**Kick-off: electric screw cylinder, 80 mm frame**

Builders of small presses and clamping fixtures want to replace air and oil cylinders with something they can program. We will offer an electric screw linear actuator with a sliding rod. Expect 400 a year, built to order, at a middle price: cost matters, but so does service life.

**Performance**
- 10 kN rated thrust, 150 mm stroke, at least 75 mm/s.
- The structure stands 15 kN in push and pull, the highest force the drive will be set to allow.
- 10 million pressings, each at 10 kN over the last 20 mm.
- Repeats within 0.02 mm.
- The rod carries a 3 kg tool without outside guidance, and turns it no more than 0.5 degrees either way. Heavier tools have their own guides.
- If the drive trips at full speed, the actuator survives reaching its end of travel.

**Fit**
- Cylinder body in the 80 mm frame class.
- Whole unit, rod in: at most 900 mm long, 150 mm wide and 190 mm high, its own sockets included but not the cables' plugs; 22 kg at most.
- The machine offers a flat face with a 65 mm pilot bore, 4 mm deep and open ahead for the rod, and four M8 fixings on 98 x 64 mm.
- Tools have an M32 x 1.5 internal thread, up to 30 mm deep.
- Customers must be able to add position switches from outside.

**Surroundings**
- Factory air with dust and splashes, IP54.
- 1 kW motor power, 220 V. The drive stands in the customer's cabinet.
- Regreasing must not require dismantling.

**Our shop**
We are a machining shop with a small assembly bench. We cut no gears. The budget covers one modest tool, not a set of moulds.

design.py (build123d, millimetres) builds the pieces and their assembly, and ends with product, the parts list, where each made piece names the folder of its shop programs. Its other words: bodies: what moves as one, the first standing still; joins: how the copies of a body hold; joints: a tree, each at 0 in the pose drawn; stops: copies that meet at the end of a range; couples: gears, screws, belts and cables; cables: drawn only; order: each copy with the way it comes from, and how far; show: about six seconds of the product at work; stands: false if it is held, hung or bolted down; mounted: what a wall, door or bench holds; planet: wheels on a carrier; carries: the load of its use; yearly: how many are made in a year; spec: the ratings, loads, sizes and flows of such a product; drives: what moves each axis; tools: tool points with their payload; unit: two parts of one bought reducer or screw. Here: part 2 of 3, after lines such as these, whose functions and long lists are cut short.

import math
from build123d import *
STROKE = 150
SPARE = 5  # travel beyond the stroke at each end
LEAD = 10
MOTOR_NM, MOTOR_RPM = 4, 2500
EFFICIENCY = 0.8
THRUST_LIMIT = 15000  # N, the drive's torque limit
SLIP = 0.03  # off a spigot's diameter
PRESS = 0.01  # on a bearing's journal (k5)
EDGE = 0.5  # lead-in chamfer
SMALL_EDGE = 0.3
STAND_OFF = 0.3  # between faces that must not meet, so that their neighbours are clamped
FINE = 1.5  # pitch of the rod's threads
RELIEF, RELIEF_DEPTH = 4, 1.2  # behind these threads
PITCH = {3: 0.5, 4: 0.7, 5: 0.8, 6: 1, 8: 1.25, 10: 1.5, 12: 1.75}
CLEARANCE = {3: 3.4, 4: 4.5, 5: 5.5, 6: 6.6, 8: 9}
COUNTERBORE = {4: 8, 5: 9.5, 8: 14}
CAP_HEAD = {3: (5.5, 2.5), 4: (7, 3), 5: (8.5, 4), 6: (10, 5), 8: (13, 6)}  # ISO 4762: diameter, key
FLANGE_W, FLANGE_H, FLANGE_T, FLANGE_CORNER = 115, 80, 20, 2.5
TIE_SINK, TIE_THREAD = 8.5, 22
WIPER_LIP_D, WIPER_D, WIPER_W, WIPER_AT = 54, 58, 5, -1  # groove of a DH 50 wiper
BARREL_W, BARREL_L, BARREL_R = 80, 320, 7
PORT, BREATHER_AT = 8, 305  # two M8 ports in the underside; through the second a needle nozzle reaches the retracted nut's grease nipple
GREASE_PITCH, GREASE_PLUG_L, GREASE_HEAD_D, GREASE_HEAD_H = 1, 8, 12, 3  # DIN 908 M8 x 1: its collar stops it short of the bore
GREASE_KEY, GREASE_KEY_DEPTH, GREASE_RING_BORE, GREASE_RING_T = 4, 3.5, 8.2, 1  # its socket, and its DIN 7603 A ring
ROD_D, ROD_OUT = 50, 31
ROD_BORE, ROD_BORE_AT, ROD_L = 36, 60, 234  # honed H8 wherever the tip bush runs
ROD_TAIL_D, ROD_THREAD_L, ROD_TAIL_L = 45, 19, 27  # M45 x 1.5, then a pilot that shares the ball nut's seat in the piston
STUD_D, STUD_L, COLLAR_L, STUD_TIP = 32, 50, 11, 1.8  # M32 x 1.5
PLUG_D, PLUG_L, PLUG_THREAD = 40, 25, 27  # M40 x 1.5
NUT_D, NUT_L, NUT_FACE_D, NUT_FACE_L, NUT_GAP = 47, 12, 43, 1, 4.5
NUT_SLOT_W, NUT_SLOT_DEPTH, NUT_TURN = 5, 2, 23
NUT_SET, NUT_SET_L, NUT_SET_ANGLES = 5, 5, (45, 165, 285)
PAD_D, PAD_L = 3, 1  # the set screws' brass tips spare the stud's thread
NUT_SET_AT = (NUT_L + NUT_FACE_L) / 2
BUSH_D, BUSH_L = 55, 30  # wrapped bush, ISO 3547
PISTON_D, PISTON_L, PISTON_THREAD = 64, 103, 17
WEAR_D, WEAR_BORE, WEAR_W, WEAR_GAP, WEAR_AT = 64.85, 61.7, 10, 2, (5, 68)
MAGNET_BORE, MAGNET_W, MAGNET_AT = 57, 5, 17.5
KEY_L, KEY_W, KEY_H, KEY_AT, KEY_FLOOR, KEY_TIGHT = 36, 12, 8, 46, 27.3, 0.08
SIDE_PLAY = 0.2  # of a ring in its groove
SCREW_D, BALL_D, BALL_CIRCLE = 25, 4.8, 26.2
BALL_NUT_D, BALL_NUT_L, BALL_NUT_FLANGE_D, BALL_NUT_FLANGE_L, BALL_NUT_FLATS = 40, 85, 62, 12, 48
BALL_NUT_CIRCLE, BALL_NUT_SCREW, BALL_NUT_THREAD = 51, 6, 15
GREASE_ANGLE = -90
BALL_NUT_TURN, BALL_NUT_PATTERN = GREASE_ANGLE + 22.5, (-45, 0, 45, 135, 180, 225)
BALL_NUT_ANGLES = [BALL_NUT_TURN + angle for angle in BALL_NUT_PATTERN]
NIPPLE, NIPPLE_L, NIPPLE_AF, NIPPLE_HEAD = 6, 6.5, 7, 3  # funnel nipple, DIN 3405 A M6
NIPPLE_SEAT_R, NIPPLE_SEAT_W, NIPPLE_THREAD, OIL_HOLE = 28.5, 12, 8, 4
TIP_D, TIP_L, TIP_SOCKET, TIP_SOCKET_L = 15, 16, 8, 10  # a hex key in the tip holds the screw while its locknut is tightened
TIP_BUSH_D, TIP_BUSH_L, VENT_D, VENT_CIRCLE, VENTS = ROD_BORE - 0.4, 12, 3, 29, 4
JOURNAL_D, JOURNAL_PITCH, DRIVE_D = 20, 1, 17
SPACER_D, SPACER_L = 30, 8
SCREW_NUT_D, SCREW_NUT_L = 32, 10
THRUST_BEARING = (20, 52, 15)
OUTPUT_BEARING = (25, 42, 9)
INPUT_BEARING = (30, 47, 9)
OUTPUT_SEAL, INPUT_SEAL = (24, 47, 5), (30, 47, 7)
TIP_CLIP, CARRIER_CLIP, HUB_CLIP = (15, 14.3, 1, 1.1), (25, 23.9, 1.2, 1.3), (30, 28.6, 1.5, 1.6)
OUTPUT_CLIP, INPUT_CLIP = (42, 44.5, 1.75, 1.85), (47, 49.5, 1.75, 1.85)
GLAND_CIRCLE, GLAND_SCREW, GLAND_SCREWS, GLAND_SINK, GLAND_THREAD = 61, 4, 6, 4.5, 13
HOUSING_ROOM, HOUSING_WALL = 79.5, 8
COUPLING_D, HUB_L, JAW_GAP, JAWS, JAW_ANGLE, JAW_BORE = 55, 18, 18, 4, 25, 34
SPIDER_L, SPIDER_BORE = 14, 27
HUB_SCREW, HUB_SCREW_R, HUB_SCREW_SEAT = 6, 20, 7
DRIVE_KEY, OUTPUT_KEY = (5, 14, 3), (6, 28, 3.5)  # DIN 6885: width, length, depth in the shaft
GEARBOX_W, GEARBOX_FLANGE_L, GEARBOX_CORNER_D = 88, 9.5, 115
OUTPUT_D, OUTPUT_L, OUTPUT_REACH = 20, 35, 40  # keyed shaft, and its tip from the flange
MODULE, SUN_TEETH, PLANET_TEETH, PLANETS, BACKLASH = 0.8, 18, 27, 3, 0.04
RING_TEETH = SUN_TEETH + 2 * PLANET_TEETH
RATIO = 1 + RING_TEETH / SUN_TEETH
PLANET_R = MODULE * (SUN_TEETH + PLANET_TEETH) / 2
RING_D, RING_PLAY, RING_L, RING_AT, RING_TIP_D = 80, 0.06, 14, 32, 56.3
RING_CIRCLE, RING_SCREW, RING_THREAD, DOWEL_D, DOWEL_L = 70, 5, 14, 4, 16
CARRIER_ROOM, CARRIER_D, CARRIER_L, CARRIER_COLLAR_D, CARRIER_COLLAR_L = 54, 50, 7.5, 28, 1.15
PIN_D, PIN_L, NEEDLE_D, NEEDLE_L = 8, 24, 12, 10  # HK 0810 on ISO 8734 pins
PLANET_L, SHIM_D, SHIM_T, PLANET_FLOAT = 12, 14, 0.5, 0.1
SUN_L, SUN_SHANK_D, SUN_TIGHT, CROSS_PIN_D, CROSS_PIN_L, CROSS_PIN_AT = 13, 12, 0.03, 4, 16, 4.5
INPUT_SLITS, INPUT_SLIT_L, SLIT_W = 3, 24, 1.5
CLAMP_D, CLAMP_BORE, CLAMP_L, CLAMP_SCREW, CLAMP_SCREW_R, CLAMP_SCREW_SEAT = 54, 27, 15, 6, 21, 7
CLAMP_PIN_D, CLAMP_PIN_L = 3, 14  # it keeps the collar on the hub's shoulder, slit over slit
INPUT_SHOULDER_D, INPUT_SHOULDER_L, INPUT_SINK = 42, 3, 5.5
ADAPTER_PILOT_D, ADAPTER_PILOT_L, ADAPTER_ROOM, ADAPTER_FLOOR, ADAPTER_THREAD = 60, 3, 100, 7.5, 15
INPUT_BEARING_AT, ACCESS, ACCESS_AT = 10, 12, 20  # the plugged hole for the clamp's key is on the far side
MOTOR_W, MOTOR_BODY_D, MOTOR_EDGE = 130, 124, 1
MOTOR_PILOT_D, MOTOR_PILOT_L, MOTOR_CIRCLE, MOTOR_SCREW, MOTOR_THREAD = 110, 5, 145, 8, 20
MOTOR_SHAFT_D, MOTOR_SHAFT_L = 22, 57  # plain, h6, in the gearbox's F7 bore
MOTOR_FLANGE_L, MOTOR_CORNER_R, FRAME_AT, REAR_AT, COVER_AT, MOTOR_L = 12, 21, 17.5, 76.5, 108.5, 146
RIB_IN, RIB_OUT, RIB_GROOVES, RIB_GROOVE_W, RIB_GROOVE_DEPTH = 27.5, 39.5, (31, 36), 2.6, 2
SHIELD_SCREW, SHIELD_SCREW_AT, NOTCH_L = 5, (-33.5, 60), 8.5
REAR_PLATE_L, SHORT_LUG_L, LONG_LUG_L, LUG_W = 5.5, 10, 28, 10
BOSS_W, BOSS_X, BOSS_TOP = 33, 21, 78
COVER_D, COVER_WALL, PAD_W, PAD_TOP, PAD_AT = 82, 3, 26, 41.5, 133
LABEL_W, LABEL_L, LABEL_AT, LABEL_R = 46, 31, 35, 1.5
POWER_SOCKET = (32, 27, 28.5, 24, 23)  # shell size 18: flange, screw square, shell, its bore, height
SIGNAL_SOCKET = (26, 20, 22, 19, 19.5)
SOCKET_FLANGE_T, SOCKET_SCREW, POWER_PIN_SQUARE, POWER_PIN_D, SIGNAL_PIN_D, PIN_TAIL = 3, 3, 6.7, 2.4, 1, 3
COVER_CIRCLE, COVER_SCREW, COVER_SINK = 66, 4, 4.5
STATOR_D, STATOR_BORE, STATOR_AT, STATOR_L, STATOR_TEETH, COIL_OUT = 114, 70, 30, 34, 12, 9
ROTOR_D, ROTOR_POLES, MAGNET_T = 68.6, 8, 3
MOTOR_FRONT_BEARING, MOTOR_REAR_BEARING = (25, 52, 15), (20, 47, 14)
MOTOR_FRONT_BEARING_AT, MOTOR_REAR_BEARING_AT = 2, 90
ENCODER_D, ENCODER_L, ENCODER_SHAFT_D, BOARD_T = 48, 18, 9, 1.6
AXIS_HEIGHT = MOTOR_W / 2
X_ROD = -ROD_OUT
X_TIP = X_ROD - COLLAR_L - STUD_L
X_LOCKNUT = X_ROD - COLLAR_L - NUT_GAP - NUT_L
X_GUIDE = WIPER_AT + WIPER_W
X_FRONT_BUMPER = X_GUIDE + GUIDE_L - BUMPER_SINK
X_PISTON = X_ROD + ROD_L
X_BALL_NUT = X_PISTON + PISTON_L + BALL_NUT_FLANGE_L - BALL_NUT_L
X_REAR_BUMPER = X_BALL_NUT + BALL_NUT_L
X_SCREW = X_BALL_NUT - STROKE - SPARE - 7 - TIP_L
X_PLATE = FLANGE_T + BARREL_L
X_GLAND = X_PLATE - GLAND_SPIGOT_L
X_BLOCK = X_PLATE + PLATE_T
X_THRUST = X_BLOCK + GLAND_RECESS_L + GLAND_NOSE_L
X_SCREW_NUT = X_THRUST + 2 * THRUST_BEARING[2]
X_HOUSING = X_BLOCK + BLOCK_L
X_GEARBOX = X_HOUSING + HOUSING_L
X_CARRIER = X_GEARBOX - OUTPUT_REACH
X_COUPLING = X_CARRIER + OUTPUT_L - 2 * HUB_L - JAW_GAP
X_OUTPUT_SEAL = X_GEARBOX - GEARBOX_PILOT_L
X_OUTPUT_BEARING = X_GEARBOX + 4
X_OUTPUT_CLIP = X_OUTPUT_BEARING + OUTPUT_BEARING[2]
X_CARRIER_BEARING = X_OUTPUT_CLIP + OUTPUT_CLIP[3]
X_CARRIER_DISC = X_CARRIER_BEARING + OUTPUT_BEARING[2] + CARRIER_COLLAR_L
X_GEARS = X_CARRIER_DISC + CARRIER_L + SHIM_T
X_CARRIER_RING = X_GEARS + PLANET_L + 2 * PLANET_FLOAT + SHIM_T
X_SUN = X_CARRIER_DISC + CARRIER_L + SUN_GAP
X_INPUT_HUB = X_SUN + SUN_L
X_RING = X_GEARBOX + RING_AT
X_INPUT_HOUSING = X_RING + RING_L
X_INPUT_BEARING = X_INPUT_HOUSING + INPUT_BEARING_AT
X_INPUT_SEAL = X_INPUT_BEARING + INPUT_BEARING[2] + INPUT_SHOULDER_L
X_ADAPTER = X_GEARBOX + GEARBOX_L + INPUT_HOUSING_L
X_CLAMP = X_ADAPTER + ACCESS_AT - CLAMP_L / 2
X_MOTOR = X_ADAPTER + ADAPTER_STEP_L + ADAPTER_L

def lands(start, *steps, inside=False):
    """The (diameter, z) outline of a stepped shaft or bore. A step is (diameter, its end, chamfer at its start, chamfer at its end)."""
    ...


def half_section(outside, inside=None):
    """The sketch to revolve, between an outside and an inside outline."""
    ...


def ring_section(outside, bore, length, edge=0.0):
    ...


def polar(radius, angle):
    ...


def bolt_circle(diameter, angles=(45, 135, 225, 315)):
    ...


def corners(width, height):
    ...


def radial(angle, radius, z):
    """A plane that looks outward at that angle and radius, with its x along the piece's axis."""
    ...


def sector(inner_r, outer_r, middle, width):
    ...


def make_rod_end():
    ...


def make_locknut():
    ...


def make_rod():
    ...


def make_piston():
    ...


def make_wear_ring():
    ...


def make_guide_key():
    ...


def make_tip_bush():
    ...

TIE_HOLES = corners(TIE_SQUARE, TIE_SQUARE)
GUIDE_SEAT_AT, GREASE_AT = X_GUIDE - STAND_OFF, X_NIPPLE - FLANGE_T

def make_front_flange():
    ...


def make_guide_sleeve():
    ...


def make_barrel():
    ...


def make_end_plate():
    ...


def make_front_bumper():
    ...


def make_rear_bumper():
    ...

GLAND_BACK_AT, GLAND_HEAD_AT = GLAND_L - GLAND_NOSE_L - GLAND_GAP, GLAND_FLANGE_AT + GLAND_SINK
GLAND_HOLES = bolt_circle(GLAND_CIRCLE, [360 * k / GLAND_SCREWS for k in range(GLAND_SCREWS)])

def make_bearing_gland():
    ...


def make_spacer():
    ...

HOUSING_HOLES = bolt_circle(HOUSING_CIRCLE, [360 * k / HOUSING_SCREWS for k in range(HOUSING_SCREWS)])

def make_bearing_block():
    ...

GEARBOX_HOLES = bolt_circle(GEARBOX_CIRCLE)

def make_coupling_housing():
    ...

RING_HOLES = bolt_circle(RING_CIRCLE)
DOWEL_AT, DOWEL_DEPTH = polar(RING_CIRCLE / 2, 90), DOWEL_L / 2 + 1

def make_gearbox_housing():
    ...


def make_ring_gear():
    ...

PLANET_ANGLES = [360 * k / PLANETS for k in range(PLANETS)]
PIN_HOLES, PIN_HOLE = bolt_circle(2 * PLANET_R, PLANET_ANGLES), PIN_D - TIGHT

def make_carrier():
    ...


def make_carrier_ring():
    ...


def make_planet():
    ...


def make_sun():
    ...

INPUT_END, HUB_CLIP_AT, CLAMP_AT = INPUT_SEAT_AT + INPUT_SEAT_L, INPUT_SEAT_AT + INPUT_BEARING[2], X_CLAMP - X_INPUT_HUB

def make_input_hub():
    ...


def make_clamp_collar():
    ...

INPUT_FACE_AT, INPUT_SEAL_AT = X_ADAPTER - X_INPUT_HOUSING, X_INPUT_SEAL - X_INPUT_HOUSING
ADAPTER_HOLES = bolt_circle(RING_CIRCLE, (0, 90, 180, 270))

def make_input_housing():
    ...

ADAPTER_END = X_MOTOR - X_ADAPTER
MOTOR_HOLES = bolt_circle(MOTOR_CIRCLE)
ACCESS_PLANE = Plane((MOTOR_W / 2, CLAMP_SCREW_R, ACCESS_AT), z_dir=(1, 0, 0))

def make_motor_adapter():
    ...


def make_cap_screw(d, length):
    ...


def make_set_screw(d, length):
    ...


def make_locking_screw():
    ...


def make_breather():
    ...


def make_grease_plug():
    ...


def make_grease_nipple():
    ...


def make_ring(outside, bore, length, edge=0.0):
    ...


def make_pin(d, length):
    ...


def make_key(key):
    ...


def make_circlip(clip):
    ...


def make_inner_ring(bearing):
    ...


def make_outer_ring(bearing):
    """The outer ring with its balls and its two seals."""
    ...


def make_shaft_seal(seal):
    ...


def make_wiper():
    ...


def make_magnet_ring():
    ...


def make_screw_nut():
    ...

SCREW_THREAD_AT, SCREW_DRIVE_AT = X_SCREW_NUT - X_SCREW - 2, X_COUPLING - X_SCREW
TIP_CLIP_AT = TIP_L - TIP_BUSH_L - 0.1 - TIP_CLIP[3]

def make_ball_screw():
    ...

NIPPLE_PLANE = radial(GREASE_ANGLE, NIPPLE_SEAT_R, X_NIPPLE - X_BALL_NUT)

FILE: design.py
def make_ball_nut():
    flange_at = BALL_NUT_L - BALL_NUT_FLANGE_L
    with BuildPart() as part:
        with BuildSketch():
            Rectangle(BALL_NUT_FLANGE_D + 2, BALL_NUT_FLATS, rotation=BALL_NUT_TURN)
        extrude(amount=BALL_NUT_L)
        revolve(half_section(lands(0, (BALL_NUT_D - SLIP, flange_at, EDGE), (BALL_NUT_FLANGE_D, BALL_NUT_L, 0, EDGE)), lands(0, (SCREW_D + 0.1, BALL_NUT_L))), Axis.Z, mode=Mode.INTERSECT)
        with Locations(Plane.XY.offset(BALL_NUT_L)):
            with Locations(bolt_circle(BALL_NUT_CIRCLE, BALL_NUT_ANGLES)):
                Hole(CLEARANCE[BALL_NUT_SCREW] / 2, BALL_NUT_FLANGE_L)
        with BuildSketch(NIPPLE_PLANE):
            Rectangle(BALL_NUT_FLANGE_L, NIPPLE_SEAT_W)
        extrude(amount=NIPPLE_HEAD, mode=Mode.SUBTRACT)
        with Locations(NIPPLE_PLANE):
            CounterBoreHole(OIL_HOLE / 2, NIPPLE / 2, NIPPLE_THREAD, NIPPLE_SEAT_R)
    return part.part


def clamp_screw_plane(radius, seat, z):
    """Where the head of a screw bears that draws a slit on +y shut."""
    return Plane((seat, radius, z), z_dir=(1, 0, 0))


def make_clamp(outside, bore, length, screw, radius, seat):
    with BuildPart() as part:
        revolve(ring_section(outside, bore, length, EDGE), Axis.Z)
        with Locations((0, outside / 2, length / 2)):
            Box(SLIT_W, outside, length, mode=Mode.SUBTRACT)
        with Locations(clamp_screw_plane(radius, seat, length / 2)):
            Hole(screw / 2)
            Hole(CLEARANCE[screw] / 2, seat)
            Cylinder(CAP_HEAD[screw][0] / 2 + 0.25, outside, align=(Align.CENTER, Align.CENTER, Align.MIN), mode=Mode.SUBTRACT)
    return part.part


JAW_STEP = 180 / JAWS  # from a jaw of one hub to the next of the other


def make_coupling_hub(bore, key):
    with BuildPart() as part:
        add(make_clamp(COUPLING_D, bore, HUB_L, HUB_SCREW, HUB_SCREW_R, HUB_SCREW_SEAT))
        with Locations((0, -bore / 2, HUB_L / 2)):
            Box(key[0], 2 * (key[0] - key[2] + 0.3), HUB_L, mode=Mode.SUBTRACT)
        with BuildSketch(Plane.XY.offset(HUB_L)):
            for k in range(JAWS):
                add(sector(JAW_BORE / 2, COUPLING_D / 2 - EDGE, JAW_STEP * (2 * k + 0.5), JAW_ANGLE))
        extrude(amount=(JAW_GAP + SPIDER_L) / 2)
    return part.part


def make_spider():
    with BuildPart() as part:
        with BuildSketch(Plane.XY.offset((JAW_GAP - SPIDER_L) / 2)):
            Circle(JAW_BORE / 2 - STAND_OFF)
            Circle(SPIDER_BORE / 2, mode=Mode.SUBTRACT)
            for k in range(2 * JAWS):
                add(sector(JAW_BORE / 2 - 1, COUPLING_D / 2 - EDGE, JAW_STEP * k, JAW_STEP - JAW_ANGLE))
        extrude(amount=SPIDER_L)
        with BuildSketch():
            with PolarLocations((JAW_BORE + COUPLING_D) / 4, 2 * JAWS):
                Circle(2)
        extrude(amount=JAW_GAP)
    return part.part


# ---- Bought: the servo motor, each part with z = 0 at the motor's face
QUARTERS = (0, 90, 180, 270)
SHIELD_SCREWS = [tuple(Vector(*SHIELD_SCREW_AT).rotate(Axis.Z, angle))[:2] for angle in QUARTERS]
BOSS_AT = REAR_AT + BOSS_W / 2
POWER_PLANE = Plane((BOSS_X, BOSS_TOP, BOSS_AT), x_dir=(1, 0, 0), z_dir=(0, 1, 0))
SIGNAL_PLANE = Plane((0, PAD_TOP, PAD_AT), x_dir=(1, 0, 0), z_dir=(0, 1, 0))
POWER_PINS = corners(POWER_PIN_SQUARE, POWER_PIN_SQUARE)
SIGNAL_PINS = bolt_circle(13, range(0, 360, 36)) + bolt_circle(6, range(18, 360, 72))
EARTH_AT, REAR_WALL_AT = (42, 14), COVER_AT - 5
BOARD_AT = COVER_AT + ENCODER_L
COVER_HOLES = bolt_circle(COVER_CIRCLE)


def shield_sketch():
    """The end shields' outline: the square with its corners cut back to the round body."""
    with BuildSketch() as outline:
        Circle(MOTOR_BODY_D / 2)
        Rectangle(MOTOR_W, 2 * RIB_OUT)
        Rectangle(2 * RIB_OUT, MOTOR_W)
    return outline.sketch


def make_motor_front_shield():
    _, seat, width = MOTOR_FRONT_BEARING
    with BuildPart() as part:
        with BuildSketch():
            RectangleRounded(MOTOR_W, MOTOR_W, MOTOR_CORNER_R)
        extrude(amount=MOTOR_FLANGE_L)
        chamfer(part.edges().group_by(Axis.Z)[0], MOTOR_EDGE)
        with BuildSketch(Plane.XY.offset(MOTOR_FLANGE_L)):
            add(shield_sketch())
        extrude(amount=FRAME_AT - MOTOR_FLANGE_L)
        revolve(half_section(lands(-MOTOR_PILOT_L, (MOTOR_PILOT_D - SLIP, 0, EDGE))), Axis.Z)
        revolve(half_section(lands(-MOTOR_PILOT_L, (MOTOR_FRONT_BEARING[0] + 1, 0), (seat - 6, MOTOR_FRONT_BEARING_AT), (seat, FRAME_AT))), Axis.Z, mode=Mode.SUBTRACT)
        revolve(half_section(lands(4, (STATOR_D - 8, FRAME_AT)), lands(4, (seat + 12, FRAME_AT))), Axis.Z, mode=Mode.SUBTRACT)
        with BuildSketch():
            with PolarLocations(0, 4):
                with Locations((SHIELD_SCREW_AT[0], MOTOR_W / 2)):
                    RectangleRounded(RIB_OUT - RIB_IN, 21, 5)
        extrude(amount=NOTCH_L, mode=Mode.SUBTRACT)
        with Locations(MOTOR_HOLES):
            Hole(CLEARANCE[MOTOR_SCREW] / 2)
        with Locations(SHIELD_SCREWS):
            Hole(CLEARANCE[SHIELD_SCREW] / 2)
    return part.part


def make_motor_frame():
    with BuildPart() as part:
        with BuildSketch(Plane.XY.offset(FRAME_AT)):
            Circle(MOTOR_BODY_D / 2)
            with PolarLocations(0, 2, angular_range=180):
                with GridLocations(RIB_IN + RIB_OUT, 0, 2, 1):
                    Rectangle(RIB_OUT - RIB_IN, MOTOR_W)
            with PolarLocations(0, 4):
                with Locations([(side * x, MOTOR_W / 2) for side in (-1, 1) for x in RIB_GROOVES]):
                    Rectangle(RIB_GROOVE_W, 2 * RIB_GROOVE_DEPTH, mode=Mode.SUBTRACT)
            Circle(STATOR_D / 2, mode=Mode.SUBTRACT)
            with Locations(SHIELD_SCREWS):
                Circle(SHIELD_SCREW / 2, mode=Mode.SUBTRACT)
        extrude(amount=REAR_AT - FRAME_AT)
    return part.part


def make_motor_rear_shield():
    _, seat, width = MOTOR_REAR_BEARING
    with BuildPart() as part:
        with BuildSketch(Plane.XY.offset(REAR_AT)):
            add(shield_sketch())
        extrude(amount=REAR_PLATE_L)
        revolve(half_section(lands(REAR_AT, (MOTOR_BODY_D, COVER_AT, 0, 1))), Axis.Z)
        for side, length in ((-1, SHORT_LUG_L), (1, LONG_LUG_L)):
            with BuildSketch(Plane.XY.offset(REAR_AT)):
                with PolarLocations(0, 4):
                    with Locations((side * (RIB_OUT - LUG_W / 2), MOTOR_W / 2 - LUG_W)):
                        Rectangle(LUG_W, 2 * LUG_W)
            extrude(amount=length)
        with BuildSketch(POWER_PLANE):
            RectangleRounded(BOSS_W, BOSS_W, 1.5)
        extrude(amount=-BOSS_W)
        revolve(half_section(lands(REAR_AT, (STATOR_D - 2, MOTOR_REAR_BEARING_AT), (STATOR_D - 2, REAR_WALL_AT)), lands(REAR_AT, (0, MOTOR_REAR_BEARING_AT), (seat + 10, REAR_WALL_AT))), Axis.Z, mode=Mode.SUBTRACT)
        revolve(half_section(lands(MOTOR_REAR_BEARING_AT, (seat, MOTOR_REAR_BEARING_AT + width), (seat - 6, COVER_AT - 3), (ENCODER_SHAFT_D + 3, COVER_AT))), Axis.Z, mode=Mode.SUBTRACT)
        with Locations(POWER_PLANE):
            Hole(10, BOSS_W)
            with Locations(corners(POWER_SOCKET[1], POWER_SOCKET[1])):
                Hole(SOCKET_SCREW / 2, 8)
        with Locations(SHIELD_SCREWS):
            Cylinder(CLEARANCE[SHIELD_SCREW] / 2, 2 * (REAR_AT + SHORT_LUG_L), mode=Mode.SUBTRACT)
        with Locations((*EARTH_AT, REAR_WALL_AT)):  # earth stud
            Cylinder(3, 6)
        with Locations([(*hole, REAR_WALL_AT - 1) for hole in COVER_HOLES]):
            Cylinder(5, 10)
        with Locations([(*hole, COVER_AT) for hole in COVER_HOLES]):
            Hole(COVER_SCREW / 2, 9.5)
    return part.part


def make_encoder_cover():
    with BuildPart() as part:
        revolve(half_section(lands(COVER_AT, (COVER_D, MOTOR_L))), Axis.Z)
        fillet(part.edges().group_by(Axis.Z)[-1], 2)
        with BuildSketch(SIGNAL_PLANE):
            RectangleRounded(PAD_W, PAD_W, 2)
        extrude(amount=-8)
        revolve(half_section(lands(COVER_AT, (COVER_D - 2 * COVER_WALL - 6, MOTOR_L - COVER_WALL))), Axis.Z, mode=Mode.SUBTRACT)
        with BuildSketch(Plane.XY.offset(COVER_AT)):
            with Locations(COVER_HOLES):
                Circle(5.5)
        extrude(amount=MOTOR_L - COVER_AT - 1)
        with Locations([(*hole, MOTOR_L) for hole in COVER_HOLES]):
            CounterBoreHole(CLEARANCE[COVER_SCREW] / 2, COUNTERBORE[COVER_SCREW] / 2, COVER_SINK)
        with Locations(SIGNAL_PLANE):
            Hole(8, 10)
            with Locations(corners(SIGNAL_SOCKET[1], SIGNAL_SOCKET[1])):
                Hole(SOCKET_SCREW / 2, 6)
    return part.part


def make_socket(socket, pins, pin_d):
    """A flanged receptacle with its insulator and key."""
    flange, square, shell, bore, height = socket
    with BuildPart() as part:
        with BuildSketch():
            RectangleRounded(flange, flange, 2.5)
            with Locations(corners(square, square)):
                Circle(CLEARANCE[SOCKET_SCREW] / 2, mode=Mode.SUBTRACT)
        extrude(amount=SOCKET_FLANGE_T)
        revolve(half_section(lands(0, (shell - 2, SOCKET_FLANGE_T + 3.2), (shell, height - 4, EDGE, EDGE), (shell - 1.5, height, 0, SMALL_EDGE))), Axis.Z)
        revolve(half_section(lands(height / 2, (bore, height))), Axis.Z, mode=Mode.SUBTRACT)
        with Locations((bore / 2, 0, 0.7 * height)):
            Box(2, 2, 0.4 * height)
        with Locations(pins):
            Hole(pin_d / 2)
    return part.part


def make_contacts(socket, pins, pin_d):
    with BuildPart() as part:
        with Locations([(*spot, -PIN_TAIL) for spot in pins]):
            add(make_pin(pin_d, PIN_TAIL + socket[4] - 2))
    return part.part


def make_rating_plate():
    span = math.degrees(2 * LABEL_W / MOTOR_BODY_D)
    with BuildPart() as part:
        with BuildSketch(Plane.XY.offset(LABEL_AT)):
            add(sector(MOTOR_BODY_D / 2, MOTOR_BODY_D / 2 + 0.3, 90, span))
        extrude(amount=LABEL_L)
        fillet(part.edges().sort_by(SortBy.LENGTH)[:4], LABEL_R)
    return part.part


TOOTH_W, YOKE_D = 9, STATOR_D - 14
WINDING_D, WINDING_END = 86, STATOR_AT + STATOR_L + COIL_OUT + 1


def make_motor_stator():
    with BuildPart() as part:
        with BuildSketch(Plane.XY.offset(STATOR_AT)):
            Circle(STATOR_D / 2)
            Circle(YOKE_D / 2, mode=Mode.SUBTRACT)
            with PolarLocations((STATOR_BORE + YOKE_D) / 4 + 1, STATOR_TEETH):
                Rectangle((YOKE_D - STATOR_BORE) / 2, TOOTH_W)
            for k in range(STATOR_TEETH):
                add(sector(STATOR_BORE / 2, STATOR_BORE / 2 + 2, 360 * k / STATOR_TEETH, 26))
        extrude(amount=STATOR_L)
    return part.part


def make_motor_winding():
    """A coil on each tooth, and the ring of their connections."""
    with BuildPart() as part:
        with BuildSketch(*[radial(360 * k / STATOR_TEETH, STATOR_BORE / 2 + 2.2, STATOR_AT + STATOR_L / 2) for k in range(STATOR_TEETH)]):
            RectangleRounded(STATOR_L + 2 * COIL_OUT, 19, 8)
            Rectangle(STATOR_L, TOOTH_W, mode=Mode.SUBTRACT)
        extrude(amount=11.5)
        revolve(half_section(lands(WINDING_END - 3, (WINDING_D + 7, WINDING_END)), lands(WINDING_END - 3, (WINDING_D - 7, WINDING_END))), Axis.Z)
    return part.part


def make_motor_rotor():
    front, rear = MOTOR_FRONT_BEARING, MOTOR_REAR_BEARING
    outside = lands(-MOTOR_SHAFT_L, (MOTOR_SHAFT_D, -MOTOR_PILOT_L - 1, 1), (front[0], MOTOR_FRONT_BEARING_AT + front[2]), (30, STATOR_AT), (ROTOR_D - 2 * MAGNET_T, STATOR_AT + STATOR_L),
                    (26, MOTOR_REAR_BEARING_AT), (rear[0], MOTOR_REAR_BEARING_AT + rear[2]), (ENCODER_SHAFT_D, BOARD_AT - 3))
    with BuildPart() as part:
        revolve(half_section(outside), Axis.Z)
        with BuildSketch(Plane.XY.offset(STATOR_AT)):
            for k in range(ROTOR_POLES):
                add(sector(ROTOR_D / 2 - MAGNET_T - 1, ROTOR_D / 2, 360 * k / ROTOR_POLES, 38))
        extrude(amount=STATOR_L)
    return part.part


def make_encoder_body():
    with BuildPart() as part:
        revolve(half_section(lands(COVER_AT, (ENCODER_D, BOARD_AT)), lands(COVER_AT, (ENCODER_SHAFT_D + 3, COVER_AT + 4), (ENCODER_D - 6, BOARD_AT))), Axis.Z)
    return part.part


def make_encoder_disc():
    with BuildPart() as part:
        revolve(half_section(lands(COVER_AT + 6, (16, BOARD_AT - 4), (38, BOARD_AT - 3)), lands(COVER_AT + 6, (ENCODER_SHAFT_D, BOARD_AT - 3))), Axis.Z)
    return part.part


def make_encoder_board():
    with BuildPart() as part:
        revolve(half_section(lands(BOARD_AT, (ENCODER_D, BOARD_AT + BOARD_T))), Axis.Z)
        with Locations((0, -16, BOARD_AT - 1)):  # reading head
            Box(8, 6, 2)
        with Locations((0, 16, PAD_AT - 1)):  # keyed 15-way plug
            Box(20, 6, 2 * (PAD_AT - 1 - BOARD_AT - BOARD_T))
        with Locations((-9, -4, BOARD_AT + BOARD_T + 0.75), (9, -4, BOARD_AT + BOARD_T + 0.75)):  # line drivers
            Box(4, 10, 1.5)
    return part.part


# ---- Places
def at(x, turn=0.0):
    """On the product's axis, with the piece's z along +x and its y up."""
    return Plane((x, 0, AXIS_HEIGHT), x_dir=(0, 1, 0), z_dir=(1, 0, 0)).location * Rot(0, 0, turn)


FORWARD = Rot(0, 180, 0)


def around(x, holes, turned=Rot()):
    return [at(x) * Pos(*hole) * turned for hole in holes]


def in_motor(x, y, z):
    return [X_MOTOR + z, x, AXIS_HEIGHT + y]


def thread(d, start, end, pitch=None, male=False):
    return {"male": male, "d": d, "pitch": pitch or PITCH[d], "from": list(start), "to": list(end)}


def axial_thread(d, pitch, start, end, male=False):
    return thread(d, (0, 0, start), (0, 0, end), pitch, male)


def copies(name, count):
    return [f"{name}-{k + 1}" for k in range(count)]


def put(names, way=None, travel=0, **more):
    return {"put": [names] if isinstance(names, str) else names, **({"from": way, "travel": travel} if way else {}), **more}


if __name__ == "__main__":
    motor = at(X_MOTOR)
    screw_hub, output_hub = at(X_COUPLING), at(X_CARRIER + OUTPUT_L) * FORWARD
    collar = at(X_CLAMP)
    grease_port = at(FLANGE_T) * radial(GREASE_ANGLE, BARREL_W / 2, GREASE_AT).location
    hub_screw = clamp_screw_plane(HUB_SCREW_R, HUB_SCREW_SEAT, HUB_L / 2).location
    thrust_places = [at(X_THRUST), at(X_THRUST + THRUST_BEARING[2])]
    output_places = [at(X_OUTPUT_BEARING), at(X_CARRIER_BEARING)]
    thrust_inner, thrust_outer = make_inner_ring(THRUST_BEARING), make_outer_ring(THRUST_BEARING)
    output_inner, output_outer = make_inner_ring(OUTPUT_BEARING), make_outer_ring(OUTPUT_BEARING)
    wear_ring, guide_key, planet = make_wear_ring(), make_guide_key(), make_planet()
    m8x30, m8x65, m6x25, m6x20 = make_cap_screw(8, 30), make_cap_screw(8, 65), make_cap_screw(6, 25), make_cap_screw(6, 20)
    m5x50, m5x20, m3x8 = make_cap_screw(5, 50), make_cap_screw(5, 20), make_cap_screw(3, 8)
    set_screw, washer = make_locking_screw(), make_ring(16, 8.4, 1.6)
    pin, needles, shim = make_pin(PIN_D + PRESS, PIN_L), make_ring(NEEDLE_D + PRESS, PIN_D + 0.045, NEEDLE_L, SMALL_EDGE), make_ring(SHIM_D, PIN_D + 0.1, SHIM_T)
    m4x40, m4x16 = make_cap_screw(COVER_SCREW, 40), make_cap_screw(GLAND_SCREW, 16)

    assembly = Compound(children=[
        at(FLANGE_T) * make_barrel(),  # Barrel-1
        at(0) * make_front_flange(),  # Front flange-1
        *[place * m8x30 for place in around(TIE_SINK, TIE_HOLES, FORWARD)],  # Flange screw
        at(WIPER_AT) * make_wiper(),  # Wiper-1
        at(X_GUIDE) * make_guide_sleeve(),  # Guide sleeve-1
        at(X_GUIDE) * make_ring(BUSH_D, ROD_D + 0.02, BUSH_L, EDGE),  # Rod bush-1
        at(X_FRONT_BUMPER) * make_front_bumper(),  # Front bumper-1
        at(FLANGE_T) * radial(GREASE_ANGLE, BARREL_W / 2, BREATHER_AT).location * make_breather(),  # Breather-1
        grease_port * make_ring(GREASE_HEAD_D, GREASE_RING_BORE, GREASE_RING_T),  # Grease plug washer-1
        grease_port * Pos(0, 0, GREASE_RING_T) * make_grease_plug(),  # Grease plug-1
        at(X_TIP) * make_rod_end(),  # Rod end-1
        at(X_LOCKNUT, NUT_TURN) * make_locknut(),  # Locknut-1
        *[at(X_LOCKNUT, NUT_TURN) * radial(angle, STUD_D / 2 + PAD_L + NUT_SET_L, NUT_SET_AT).location * set_screw for angle in NUT_SET_ANGLES],  # Locking screw
        at(X_ROD) * make_rod(),  # Rod-1
        at(X_PISTON) * make_piston(),  # Piston-1
        *[at(X_PISTON + z + SIDE_PLAY / 2) * wear_ring for z in WEAR_AT],  # Wear ring
        at(X_PISTON + MAGNET_AT + SIDE_PLAY / 2) * make_magnet_ring(),  # Magnet ring-1
        *[at(X_PISTON) * radial(angle, KEY_FLOOR, KEY_AT).location * guide_key for angle in (0, 180)],  # Guide key
        at(X_BALL_NUT) * make_ball_nut(),  # Ball nut-1
        at(X_BALL_NUT) * NIPPLE_PLANE.location * make_grease_nipple(),  # Grease nipple-1
        *[place * m6x25 for place in around(X_REAR_BUMPER, bolt_circle(BALL_NUT_CIRCLE, BALL_NUT_ANGLES))],  # Ball nut screw
        at(X_REAR_BUMPER, BALL_NUT_TURN) * make_rear_bumper(),  # Rear bumper-1
        at(X_SCREW) * make_ball_screw(),  # Ball screw-1
        at(X_SCREW + TIP_L - TIP_BUSH_L) * make_tip_bush(),  # Tip bush-1
        at(X_SCREW + TIP_CLIP_AT + 0.1) * make_circlip(TIP_CLIP),  # Tip circlip-1
        at(X_PLATE) * make_end_plate(),  # End plate-1
        at(X_GLAND) * make_bearing_gland(),  # Bearing gland-1
        *[place * m4x16 for place in around(X_GLAND + GLAND_HEAD_AT, GLAND_HOLES, FORWARD)],  # Gland screw
        at(X_THRUST - SPACER_L) * make_spacer(),  # Spacer-1
        *[place * thrust_inner for place in thrust_places],  # Thrust bearing inner ring
        *[place * thrust_outer for place in thrust_places],  # Thrust bearing outer ring
        at(X_SCREW_NUT) * make_screw_nut(),  # Bearing locknut-1
        at(X_BLOCK) * make_bearing_block(),  # Bearing block-1
        *[place * m8x65 for place in around(X_HOUSING - TIE_SINK, TIE_HOLES)],  # Block screw
        screw_hub * radial(-90, DRIVE_D / 2 - DRIVE_KEY[2], HUB_L / 2).location * make_key(DRIVE_KEY),  # Screw key-1
        screw_hub * make_coupling_hub(DRIVE_D, DRIVE_KEY),  # Screw hub-1
        at(X_COUPLING + HUB_L) * make_spider(),  # Spider-1
        output_hub * make_coupling_hub(OUTPUT_D, OUTPUT_KEY),  # Output hub-1
        *[hub * hub_screw * m6x20 for hub in (screw_hub, output_hub)],  # Hub screw
        at(X_CARRIER) * radial(-90, OUTPUT_D / 2 - OUTPUT_KEY[2], OUTPUT_L / 2).location * make_key(OUTPUT_KEY),  # Output key-1
        at(X_HOUSING) * make_coupling_housing(),  # Coupling housing-1
        *[place * m5x20 for place in around(X_HOUSING + HOUSING_WALL, HOUSING_HOLES)],  # Housing screw
        at(X_GEARBOX) * make_gearbox_housing(),  # Gearbox housing-1
        *[place * m6x20 for place in around(X_GEARBOX + GEARBOX_FLANGE_L, GEARBOX_HOLES)],  # Gearbox screw
        at(X_OUTPUT_SEAL) * make_shaft_seal(OUTPUT_SEAL),  # Output seal-1
        *[place * output_inner for place in output_places],  # Output bearing inner ring
        *[place * output_outer for place in output_places],  # Output bearing outer ring
        at(X_OUTPUT_CLIP) * make_ring(CARRIER_COLLAR_D, OUTPUT_BEARING[0] + 0.1, OUTPUT_CLIP[3]),  # Output bearing spacer-1
        at(X_OUTPUT_CLIP + 0.05) * make_circlip(OUTPUT_CLIP),  # Housing circlip-1
        at(X_OUTPUT_BEARING - CARRIER_CLIP[2]) * make_circlip(CARRIER_CLIP),  # Carrier circlip-1
        at(X_CARRIER) * make_carrier(),  # Carrier-1
        *[place * pin for place in around(X_CARRIER_DISC, PIN_HOLES)],  # Planet pin

        *[place * shim for x in (X_GEARS, X_CARRIER_RING) for place in around(x - SHIM_T, PIN_HOLES)],  # Thrust washer
        *[place * planet for place in [at(X_GEARS + PLANET_FLOAT, angle) * Pos(PLANET_R, 0) for angle in PLANET_ANGLES]],  # Planet
        *[place * needles for place in around(X_GEARS + PLANET_FLOAT + (PLANET_L - NEEDLE_L) / 2, PIN_HOLES)],  # Needle bearing
        at(X_CARRIER_RING) * make_carrier_ring(),  # Carrier ring-1
        at(X_RING) * make_ring_gear(),  # Ring gear-1
        at(X_RING - DOWEL_L / 2) * Pos(*DOWEL_AT) * make_pin(DOWEL_D, DOWEL_L),  # Ring dowel-1
        at(X_SUN) * make_sun(),  # Sun-1
        at(X_INPUT_HUB) * make_input_hub(),  # Input hub-1
        at(X_INPUT_HUB) * radial(0, -CROSS_PIN_L / 2, CROSS_PIN_AT).location * make_ring(CROSS_PIN_D + 0.04, 2.4, CROSS_PIN_L, SMALL_EDGE),  # Sun pin-1
        at(X_INPUT_BEARING) * make_inner_ring(INPUT_BEARING),  # Input bearing inner ring-1
        at(X_INPUT_BEARING) * make_outer_ring(INPUT_BEARING),  # Input bearing outer ring-1
        at(X_INPUT_BEARING - INPUT_CLIP[2]) * make_circlip(INPUT_CLIP),  # Adapter circlip-1
        at(X_INPUT_HUB + HUB_CLIP_AT) * make_circlip(HUB_CLIP),  # Hub circlip-1
        at(X_INPUT_SEAL + INPUT_SEAL[2]) * FORWARD * make_shaft_seal(INPUT_SEAL),  # Input seal-1
        collar * make_clamp_collar(),  # Clamp collar-1
        collar * radial(-90, MOTOR_SHAFT_D / 2 + EDGE, CLAMP_L / 2).location * make_pin(CLAMP_PIN_D + PRESS, CLAMP_PIN_L),  # Collar pin-1
        collar * clamp_screw_plane(CLAMP_SCREW_R, CLAMP_SCREW_SEAT, CLAMP_L / 2).location * m6x20,  # Collar screw-1
        at(X_INPUT_HOUSING) * make_input_housing(),  # Input housing-1
        *[place * m5x50 for place in around(X_ADAPTER - INPUT_SINK, RING_HOLES)],  # Input housing screw
        at(X_ADAPTER) * make_motor_adapter(),  # Motor adapter-1
        *[place * m5x20 for place in around(X_ADAPTER + ADAPTER_FLOOR, ADAPTER_HOLES)],  # Adapter screw
        at(X_ADAPTER) * ACCESS_PLANE.location * make_set_screw(ACCESS, 12),  # Access plug-1
        *[place * washer for place in around(X_MOTOR + MOTOR_FLANGE_L, MOTOR_HOLES)],  # Motor washer
        *[place * m8x30 for place in around(X_MOTOR + MOTOR_FLANGE_L + 1.6, MOTOR_HOLES)],  # Motor screw
        motor * make_motor_front_shield(),  # Motor front shield-1
        motor * make_motor_frame(),  # Motor frame-1
        motor * make_motor_rear_shield(),  # Motor rear shield-1
        *[place * m5x20 for place in around(X_MOTOR + NOTCH_L, SHIELD_SCREWS, FORWARD) + around(X_MOTOR + REAR_AT + SHORT_LUG_L, SHIELD_SCREWS)],  # Motor shield screw
        motor * make_rating_plate(),  # Motor rating plate-1
        motor * make_motor_stator(),  # Motor stator-1
        motor * make_motor_winding(),  # Motor winding-1
        motor * make_motor_rotor(),  # Motor rotor-1
        at(X_MOTOR + MOTOR_FRONT_BEARING_AT) * make_inner_ring(MOTOR_FRONT_BEARING),  # Motor front bearing inner ring-1
        at(X_MOTOR + MOTOR_FRONT_BEARING_AT) * make_outer_ring(MOTOR_FRONT_BEARING),  # Motor front bearing outer ring-1
        at(X_MOTOR + MOTOR_REAR_BEARING_AT) * make_inner_ring(MOTOR_REAR_BEARING),  # Motor rear bearing inner ring-1
        at(X_MOTOR + MOTOR_REAR_BEARING_AT) * make_outer_ring(MOTOR_REAR_BEARING),  # Motor rear bearing outer ring-1
        motor * make_encoder_body(),  # Encoder body-1
        motor * make_encoder_disc(),  # Encoder disc-1
        motor * make_encoder_board(),  # Encoder board-1
        motor * make_encoder_cover(),  # Encoder cover-1
        *[place * m4x40 for place in around(X_MOTOR + MOTOR_L - COVER_SINK, COVER_HOLES)],  # Cover screw
        motor * POWER_PLANE.location * make_socket(POWER_SOCKET, POWER_PINS, POWER_PIN_D),  # Power socket-1
        motor * POWER_PLANE.location * make_contacts(POWER_SOCKET, POWER_PINS, POWER_PIN_D),  # Power pins-1
        motor * SIGNAL_PLANE.location * make_socket(SIGNAL_SOCKET, SIGNAL_PINS, SIGNAL_PIN_D),  # Encoder socket-1
        motor * SIGNAL_PLANE.location * make_contacts(SIGNAL_SOCKET, SIGNAL_PINS, SIGNAL_PIN_D),  # Encoder pins-1
        *[motor * plane.location * Pos(*spot, SOCKET_FLANGE_T) * m3x8 for plane, socket in ((POWER_PLANE, POWER_SOCKET), (SIGNAL_PLANE, SIGNAL_SOCKET)) for spot in corners(socket[1], socket[1])],  # Socket screw
    ])

# ---- The product
FRONT, REAR, ABOVE, BELOW, FAR, NEAR = [-1, 0, 0], [1, 0, 0], [0, 0, 1], [0, 0, -1], [0, 1, 0], [0, -1, 0]
MOTOR = "AC servo motor 130ST-M04025, 220 V 1 kW 4 Nm, plain shaft, with 2500-line encoder"
GEARBOX = "planetary servo gearbox, 90 frame, 5:1, 50 Nm, 15 arcmin, clamp input 22"
BALL_SCREW = "ground ball screw 25 x 10 with DIN 69051 flanged nut, ends machined"
COUPLING = "backlash-free jaw coupling size 24, short, 98 Shore A, 60 Nm, clamp hubs 17 and 20"
THRUST_PAIR = "angular-contact ball bearing 7304 B-2RS, 40 degrees, 20 x 52 x 15, matched for light preload"
THRUST = round(2 * math.pi * MOTOR_NM * RATIO * EFFICIENCY / LEAD) * 1000
PLANET_BODIES = [f"planet {k + 1}" for k in range(PLANETS)]


def made(folder, material, finish, **more):
    return {"folder": folder, "material": material, "finish": finish, **more}


def bought(name, finish, material, grams, **more):
    return {"bought": name, "finish": finish, "material": material, "grams": grams, **more}


def black_screw(size):
    return {"bought": f"ISO4762 {size}", "finish": "blackened steel"}


def bright_screw(size):
    return {"bought": f"ISO4762 {size}", "finish": "zinc steel"}


def clamp_thread(d, radius, length):
    return [thread(d, (-SLIT_W / 2, radius, length / 2), (-15, radius, length / 2))]


def plane_thread(d, plane, spot, depth):
    return thread(d, plane.from_local_coords((*spot, 0)), plane.from_local_coords((*spot, -depth)))


def socket_threads(plane, socket, depth):
    return [plane_thread(SOCKET_SCREW, plane, spot, depth) for spot in corners(socket[1], socket[1])]


GEARBOX_PARTS = {  # finish, material, grams; a needle bearing's cup and needles are one ring
    "Gearbox housing": ("#c9c3b0 anodised aluminium", "aluminium 6061-T6", 530), "Input housing": ("#5c1420 paint", "aluminium 6061-T6", 300),
    "Carrier": ("steel", "alloy steel 42CrMo4", 330), "Carrier ring": ("steel", "steel C45", 35), "Ring gear": ("steel", "alloy steel 42CrMo4", 250),
    "Planet": ("steel", "case-hardening steel 16MnCr5", 23), "Sun": ("steel", "case-hardening steel 16MnCr5", 23), "Input hub": ("steel", "alloy steel 42CrMo4", 125),
    "Planet pin": ("steel", "bearing steel 100Cr6", 9.4), "Needle bearing": ("steel", "bearing steel 100Cr6", 3), "Thrust washer": ("steel", "spring steel", 0.4),
    "Output bearing inner ring": ("steel", "bearing steel 100Cr6", 15), "Output bearing outer ring": ("steel", "bearing steel 100Cr6", 27), "Output bearing spacer": ("steel", "steel C45", 1.8),
    "Input bearing inner ring": ("steel", "bearing steel 100Cr6", 18), "Input bearing outer ring": ("steel", "bearing steel 100Cr6", 32),
    "Output seal": ("black rubber", "rubber NBR", 10), "Input seal": ("black rubber", "rubber NBR", 12),
    "Carrier circlip": ("blackened steel", "spring steel", 1.9), "Hub circlip": ("blackened steel", "spring steel", 3.3),
    "Housing circlip": ("blackened steel", "spring steel", 5.4), "Adapter circlip": ("blackened steel", "spring steel", 6.1),
    "Clamp collar": ("blackened steel", "steel C45", 185), "Collar pin": ("steel", "steel C45", 0.8), "Sun pin": ("blackened steel", "spring steel", 1),
    "Ring dowel": ("steel", "steel C45", 1.6), "Output key": ("steel", "steel C45", 7.5)}
GEARBOX_COUNTS = {"Planet": PLANETS, "Planet pin": PLANETS, "Needle bearing": PLANETS, "Thrust washer": 2 * PLANETS, "Output bearing inner ring": 2, "Output bearing outer ring": 2}
GEARBOX_THREADS = {
    "Gearbox housing": [thread(RING_SCREW, (*hole, RING_AT), (*hole, RING_AT - RING_THREAD)) for hole in RING_HOLES],
    "Input housing": [thread(RING_SCREW, (*hole, INPUT_FACE_AT), (*hole, INPUT_FACE_AT - ADAPTER_THREAD)) for hole in ADAPTER_HOLES],
    "Clamp collar": clamp_thread(CLAMP_SCREW, CLAMP_SCREW_R, CLAMP_L)}
MOTOR_PARTS = {  # finish, material, grams
    "Motor front shield": ("black paint", "aluminium A380", 680), "Motor frame": ("black paint", "aluminium 6063-T6", 520),
    "Motor rear shield": ("black paint", "aluminium A380", 520), "Motor rating plate": ("white plastic", "PET", 0.5),
    "Motor stator": ("steel", "electrical steel M270-35A", 1250), "Motor winding": ("copper", "copper", 950), "Motor rotor": ("steel", "steel C45", 1600),  # with its magnets
    "Motor front bearing inner ring": ("steel", "bearing steel 100Cr6", 45), "Motor front bearing outer ring": ("steel", "bearing steel 100Cr6", 85),
    "Motor rear bearing inner ring": ("steel", "bearing steel 100Cr6", 35), "Motor rear bearing outer ring": ("steel", "bearing steel 100Cr6", 70),
    "Encoder body": ("aluminium", "aluminium 6061-T6", 35), "Encoder disc": ("steel", "stainless steel 304", 15),
    "Encoder board": ("green plastic", "FR4", 10), "Encoder cover": ("black paint", "aluminium A380", 200),
    "Power socket": ("#23272a paint", "aluminium A380", 35), "Power pins": ("chrome", "brass C360", 4),
    "Encoder socket": ("black paint", "aluminium A380", 20), "Encoder pins": ("chrome", "brass C360", 2)}
MOTOR_THREADS = {
    "Motor frame": [thread(SHIELD_SCREW, (*hole, end), (*hole, end + depth)) for hole in SHIELD_SCREWS for end, depth in ((FRAME_AT, 15), (REAR_AT, -15))],
    "Motor rear shield": socket_threads(POWER_PLANE, POWER_SOCKET, 8) + [thread(COVER_SCREW, (*hole, COVER_AT), (*hole, COVER_AT - 9.5)) for hole in COVER_HOLES],
    "Encoder cover": socket_threads(SIGNAL_PLANE, SIGNAL_SOCKET, 6)}


def power_lead(pin, finish, end, bend):
    x, z = BOSS_X + pin[0], BOSS_AT - pin[1]
    return {"d": 2.2, "finish": finish, "through": [["frame", in_motor(x, BOSS_TOP - PIN_TAIL, z), BELOW], ["frame", in_motor(x, bend, z), BELOW], end]}


def coil_end(angle):
    return ["frame", in_motor(*polar(WINDING_D / 2, angle), WINDING_END), FRONT]


product = {
    "name": "Electric screw cylinder, 80 mm frame, 150 mm stroke, 10 kN",
    "yearly": 400,
    "pieces": {
        "Barrel": made("barrel", "aluminium 6063-T6", "#d2d9df anodised aluminium"),
        "Front flange": made("front_flange", "steel C45", "zinc steel"),
        "Guide sleeve": made("guide_sleeve", "aluminium 6061-T6", "aluminium"),
        "Front bumper": made("front_bumper", "TPU", "black rubber"),
        "Rear bumper": made("rear_bumper", "TPU", "black rubber"),
        "Rod end": made("rod_end", "alloy steel 42CrMo4", "blackened steel", threads=[
            axial_thread(STUD_D, FINE, 0, STUD_L - RELIEF, True), axial_thread(PLUG_D, FINE, STUD_L + COLLAR_L + RELIEF, STUD_L + COLLAR_L + PLUG_L, True)]),
        "Locknut": made("locknut", "steel C45", "blackened steel", threads=[axial_thread(STUD_D, FINE, 0, NUT_L)]),
        "Rod": made("rod", "steel C45", "chrome", threads=[axial_thread(PLUG_D, FINE, 0, PLUG_THREAD), axial_thread(ROD_TAIL_D, FINE, ROD_L + RELIEF, ROD_L + ROD_THREAD_L, True)]),
        "Piston": made("piston", "aluminium 6061-T6", "aluminium", threads=[axial_thread(ROD_TAIL_D, FINE, 0, PISTON_THREAD)]),
        "Wear ring": made("wear_ring", "acetal (POM)", "white plastic", flexible=True),
        "Guide key": made("guide_key", "acetal (POM)", "white plastic"),
        "Tip bush": made("tip_bush", "acetal (POM)", "white plastic"),
        "End plate": made("end_plate", "aluminium 5052-H32", "#d2d9df anodised aluminium"),
        "Bearing gland": made("bearing_gland", "steel C45", "blackened steel"),
        "Spacer": made("spacer", "steel C45", "steel"),
        "Bearing block": made("bearing_block", "aluminium 6061-T6", "#1b1c1f anodised aluminium"),
        "Coupling housing": made("coupling_housing", "aluminium 6061-T6", "#121417 paint"),
        "Ball screw": bought(BALL_SCREW, "steel", "bearing steel 100Cr6", 1150, threads=[axial_thread(JOURNAL_D, JOURNAL_PITCH, SCREW_THREAD_AT, SCREW_DRIVE_AT, True)]),  # right-handed, journal h5
        "Ball nut": bought(BALL_SCREW, "steel", "case-hardening steel 16MnCr5", 600, threads=[plane_thread(NIPPLE, NIPPLE_PLANE, (0, 0), NIPPLE_THREAD)]),  # its balls, returns and wipers are not drawn
        "Grease nipple": bought("funnel grease nipple DIN 3405 A M6", "zinc steel", "free-cutting steel 11SMnPb30", 2, threads=[axial_thread(NIPPLE, PITCH[NIPPLE], 0, -NIPPLE_L, True)]),  # its ball and spring are not drawn
        "Bearing locknut": bought("self-locking bearing nut GUK M20x1", "zinc steel", "steel C45", 35, threads=[axial_thread(JOURNAL_D, JOURNAL_PITCH, 0, SCREW_NUT_L)]),
        "Thrust bearing inner ring": bought(THRUST_PAIR, "steel", "bearing steel 100Cr6", 50),  # back to back; the races are drawn without their contact angle
        "Thrust bearing outer ring": bought(THRUST_PAIR, "steel", "bearing steel 100Cr6", 95),
        "Rod bush": bought("PTFE-lined wrapped bronze bush 50 x 55 x 30", "bronze", "phosphor bronze", 95),
        "Wiper": bought("polyurethane rod wiper DH 50, 50 x 58 x 5", "black rubber", "TPU", 4),  # drawn as fitted, its lip stretched over the rod
        "Magnet ring": bought("split rubber-bonded magnet ring 57 x 63.6 x 5", "dark grey rubber", "rubber NBR", 11),  # ferrite powder in nitrile
        "Screw hub": bought(COUPLING, "aluminium", "aluminium 7075-T6", 120, threads=clamp_thread(HUB_SCREW, HUB_SCREW_R, HUB_L)),
        "Output hub": bought(COUPLING, "aluminium", "aluminium 7075-T6", 115, threads=clamp_thread(HUB_SCREW, HUB_SCREW_R, HUB_L)),
        "Spider": bought(COUPLING, "red plastic", "TPU", 17),
        "Screw key": bought("parallel key DIN 6885 A 5x5x14", "steel", "steel C45", 2.5),
        "Tip circlip": bought("circlip DIN 471 15x1", "blackened steel", "spring steel", 0.7, flexible=True),
        "Breather": bought("sintered bronze breather plug M8", "bronze", "sintered bronze", 1.5, threads=[axial_thread(PORT, PITCH[PORT], 0, -6, True)]),
        "Grease plug": bought("screw plug DIN 908 M8x1", "zinc steel", "free-cutting steel 11SMnPb30", 5, threads=[axial_thread(PORT, GREASE_PITCH, 0, -GREASE_PLUG_L, True)]),
        "Grease plug washer": bought("copper sealing ring DIN 7603 A 8x12x1", "copper", "copper", 0.5),
        "Access plug": {"bought": "ISO4026 M12x12", "finish": "blackened steel"},  # set flush; a nylon patch locks and seals it
        "Locking screw": bought("brass-tipped set screw M5x5", "blackened steel", "alloy steel 42CrMo4", 0.6, threads=[axial_thread(NUT_SET, PITCH[NUT_SET], 0, -NUT_SET_L, True)]),
        "Gland screw": black_screw("M4x16"), "Motor washer": {"bought": "ISO7089 M8", "finish": "blackened steel"},
        "Flange screw": black_screw("M8x30"), "Block screw": black_screw("M8x65"), "Ball nut screw": black_screw("M6x25"), "Housing screw": black_screw("M5x20"),
        "Gearbox screw": black_screw("M6x20"), "Input housing screw": black_screw("M5x50"), "Adapter screw": black_screw("M5x20"),
        "Motor screw": black_screw("M8x30"), "Hub screw": black_screw("M6x20"), "Collar screw": black_screw("M6x20"),
        **{piece: bought(GEARBOX, *rest, threads=GEARBOX_THREADS.get(piece, [])) for piece, rest in GEARBOX_PARTS.items()},
        "Motor adapter": bought("the gearbox maker's adapter plate for a 130 motor, pilot 110, four M8 on 145", "#5c1420 paint", "aluminium 6061-T6", 890, threads=[
            *[thread(MOTOR_SCREW, (*hole, ADAPTER_END), (*hole, ADAPTER_END - MOTOR_THREAD)) for hole in MOTOR_HOLES], plane_thread(ACCESS, ACCESS_PLANE, (0, 0), 16)]),
        **{piece: bought(MOTOR, *rest, threads=MOTOR_THREADS.get(piece, [])) for piece, rest in MOTOR_PARTS.items()},
        "Motor shield screw": bright_screw("M5x20"), "Cover screw": bright_screw("M4x40"), "Socket screw": bright_screw("M3x8"),
    },
    "bodies": {
        "frame": ["Barrel-1"],
        "rod": ["Rod-1", "Rod end-1", "Locknut-1", *copies("Locking screw", 3), "Piston-1", *copies("Wear ring", 2), "Magnet ring-1", *copies("Guide key", 2), "Ball nut-1", *copies("Ball nut screw", 6),
                "Grease nipple-1", "Rear bumper-1"],
        "screw": ["Ball screw-1", "Tip bush-1", "Tip circlip-1", "Spacer-1", *copies("Thrust bearing inner ring", 2), "Bearing locknut-1", "Screw key-1", "Screw hub-1", "Spider-1",
                  "Output hub-1", *copies("Hub screw", 2), "Output key-1", "Carrier-1", "Carrier circlip-1", *copies("Output bearing inner ring", 2), *copies("Planet pin", PLANETS),
                  *copies("Thrust washer", 2 * PLANETS), "Carrier ring-1", "Output bearing spacer-1"],
        **{body: [f"Planet-{k + 1}", f"Needle bearing-{k + 1}"] for k, body in enumerate(PLANET_BODIES)},
        "rotor": ["Sun-1", "Input hub-1", "Sun pin-1", "Input bearing inner ring-1", "Hub circlip-1", "Clamp collar-1", "Collar pin-1", "Collar screw-1", "Motor rotor-1", "Motor front bearing inner ring-1",
                  "Motor rear bearing inner ring-1", "Encoder disc-1"],
    },
    "joins": [
        ["Rod bush-1", "Guide sleeve-1", "press"], ["Front bumper-1", "Guide sleeve-1", "press"], *[["Rear bumper-1", head, "press"] for head in copies("Ball nut screw", 6)],
        *[[key, "Piston-1", "press"] for key in copies("Guide key", 2)],
        ["Screw key-1", "Ball screw-1", "press"], ["Screw hub-1", "Ball screw-1", "clamp"], ["Output hub-1", "Carrier-1", "clamp"],
        ["Clamp collar-1", "Input hub-1", "clamp"], ["Input hub-1", "Motor rotor-1", "clamp"], ["Tip circlip-1", "Ball screw-1", "snap"],
    ],
    "joints": [
        {"name": "stroke", "type": "slide", "on": "frame", "moves": "rod", "at": [X_GUIDE + BUSH_L / 2, 0, AXIS_HEIGHT], "axis": FRONT, "range": [-SPARE, STROKE + SPARE]},  # from bumper to bumper; the controller keeps to the stroke
        {"name": "screw", "type": "hinge", "on": "frame", "moves": "screw", "at": [X_THRUST + THRUST_BEARING[2], 0, AXIS_HEIGHT], "axis": REAR},
        *[{"name": body, "type": "hinge", "on": "screw", "moves": body, "at": [X_GEARS + PLANET_L / 2, y, AXIS_HEIGHT + z], "axis": REAR} for body, (y, z) in zip(PLANET_BODIES, PIN_HOLES)],
        {"name": "rotor", "type": "hinge", "on": "frame", "moves": "rotor", "at": [X_INPUT_BEARING + INPUT_BEARING[2] / 2, 0, AXIS_HEIGHT], "axis": REAR},
    ],
    "stops": [{"joint": "stroke", "at": -SPARE, "between": ["Rear bumper-1", "Bearing gland-1"]}, {"joint": "stroke", "at": STROKE + SPARE, "between": ["Piston-1", "Front bumper-1"]}],
    "couples": [
        {"follows": "screw", "drive": "stroke", "ratio": 360 / LEAD, "between": ["Ball screw-1", "Ball nut-1"], "unit": True},
        *[{"follows": body, "drive": "screw", "ratio": -RING_TEETH / PLANET_TEETH, "between": [f"Planet-{k + 1}", "Ring gear-1"], "planet": True} for k, body in enumerate(PLANET_BODIES)],
        {"follows": "rotor", "drive": "screw", "ratio": RATIO, "between": ["Sun-1", "Planet-1"], "planet": True},
    ],
    "drives": [{"joint": "stroke", "by": ["Motor stator-1", "Motor rotor-1"], "rated": THRUST, "peak": THRUST_LIMIT, "speed": round(MOTOR_RPM / 60 / RATIO * LEAD), "brake": False}],
    "tools": [{"on": "Rod end-1", "at": [X_TIP, 0, AXIS_HEIGHT], "payload_kg": 3}],  # an unguided tool, 30 N sideways; a heavier load has its own guide
    # The servo drive, with its breaker, contactor and two-channel stop circuit, stands in a cabinet; the cables end at the motor's two sockets.
    # The drive guards the motor against overload, and limits its current to 6 A, which is 15 kN at the rod.
    # Motor rail: the drive's output, 3 x 220 V, 4 A rated (the motor bears 12 A) -> power socket (4 pins, 23 A) -> leads U, V, W (1.5 mm2) -> winding; earth lead -> stud in the rear shield.
    # Encoder rail: the drive's 5 V, 0.2 A -> encoder socket (15 pins) -> one lead with supply, shield and A, B, Z, U, V, W pairs -> encoder board.
    # There is no brake and no fan: unpowered, a load drives the screw backward. Home is found slowly and at low torque against the rear bumper, then at the encoder's index.
    # Limit switches are options for the barrel's slots, tripped by the piston's magnet; none is fitted.
    "cables": [
        power_lead(POWER_PINS[0], "red plastic", coil_end(30), 52), power_lead(POWER_PINS[1], "blue plastic", coil_end(120), 56),
        power_lead(POWER_PINS[2], "black plastic", coil_end(150), 52), power_lead(POWER_PINS[3], "yellow plastic", ["frame", in_motor(EARTH_AT[0], EARTH_AT[1] + 3, REAR_WALL_AT - 2), BELOW], 52),
        {"d": 5, "finish": "grey plastic", "through": [["frame", in_motor(0, PAD_TOP - PIN_TAIL, PAD_AT), BELOW], ["frame", in_motor(0, 19, PAD_AT), BELOW]]},
    ],
    "order": [
        put(["Ball screw-1", "Ball nut-1"]), put("Grease nipple-1", BELOW, 15),
        {"group": "piston", "steps": [
            put("Piston-1"), put(copies("Wear ring", 2), in_place="opened"), put("Magnet ring-1", in_place="opened"), put("Guide key-1", FAR, 15), put("Guide key-2", NEAR, 15)]},
        put("@piston", FRONT, 270), put(copies("Ball nut screw", 6), REAR, 30), put("Rear bumper-1", REAR, 105),
        {"group": "block", "steps": [
            put("Bearing block-1"), *[put([f"Thrust bearing inner ring-{k}", f"Thrust bearing outer ring-{k}"], FRONT, 50) for k in (2, 1)], put("Spacer-1", FRONT, 20),
            put("Bearing gland-1", FRONT, 20), put(copies("Gland screw", GLAND_SCREWS), FRONT, 35), put("End plate-1", FRONT, 15)]},
        put("@block", REAR, 90),
        put("Bearing locknut-1", REAR, 40),  # 40 Nm with a KM 4 socket, 38 across, against a hex key in the screw's bare tip
        put("Tip bush-1", FRONT, 25), put("Tip circlip-1", FRONT, 10),
        {"group": "rod tube", "steps": [put("Rod-1"), put("Rod end-1", FRONT, 35)]},  # 120 Nm, between pin spanners in collar and rod
        put("@rod tube", FRONT, 190),  # 120 Nm with the pin spanner, the ball nut held by its flats
        put("Barrel-1", FRONT, 440), put(copies("Block screw", 4), REAR, 75),  # its ports on the nipple's side
        put(["Breather-1", "Grease plug washer-1"], BELOW, 12), put("Grease plug-1", BELOW, 12),  # after the nut's first greasing, which is done through the port
        {"group": "guide", "steps": [put("Guide sleeve-1"), put("Rod bush-1", FRONT, 35), put("Front bumper-1", REAR, 10)]}, put("@guide", FRONT, 150),
        {"group": "flange", "steps": [put("Front flange-1"), put("Wiper-1", REAR, 30)]}, put("@flange", FRONT, 120), put(copies("Flange screw", 4), FRONT, 40),
        put("Locknut-1", FRONT, 55),
        *[put(f"Locking screw-{k + 1}", [0, *polar(1, NUT_TURN + angle)], 12) for k, angle in enumerate(NUT_SET_ANGLES)],
        put("Screw key-1", BELOW, 10), put("Screw hub-1", REAR, 25), put("Hub screw-1", FAR, 35), put("Spider-1", REAR, 20),
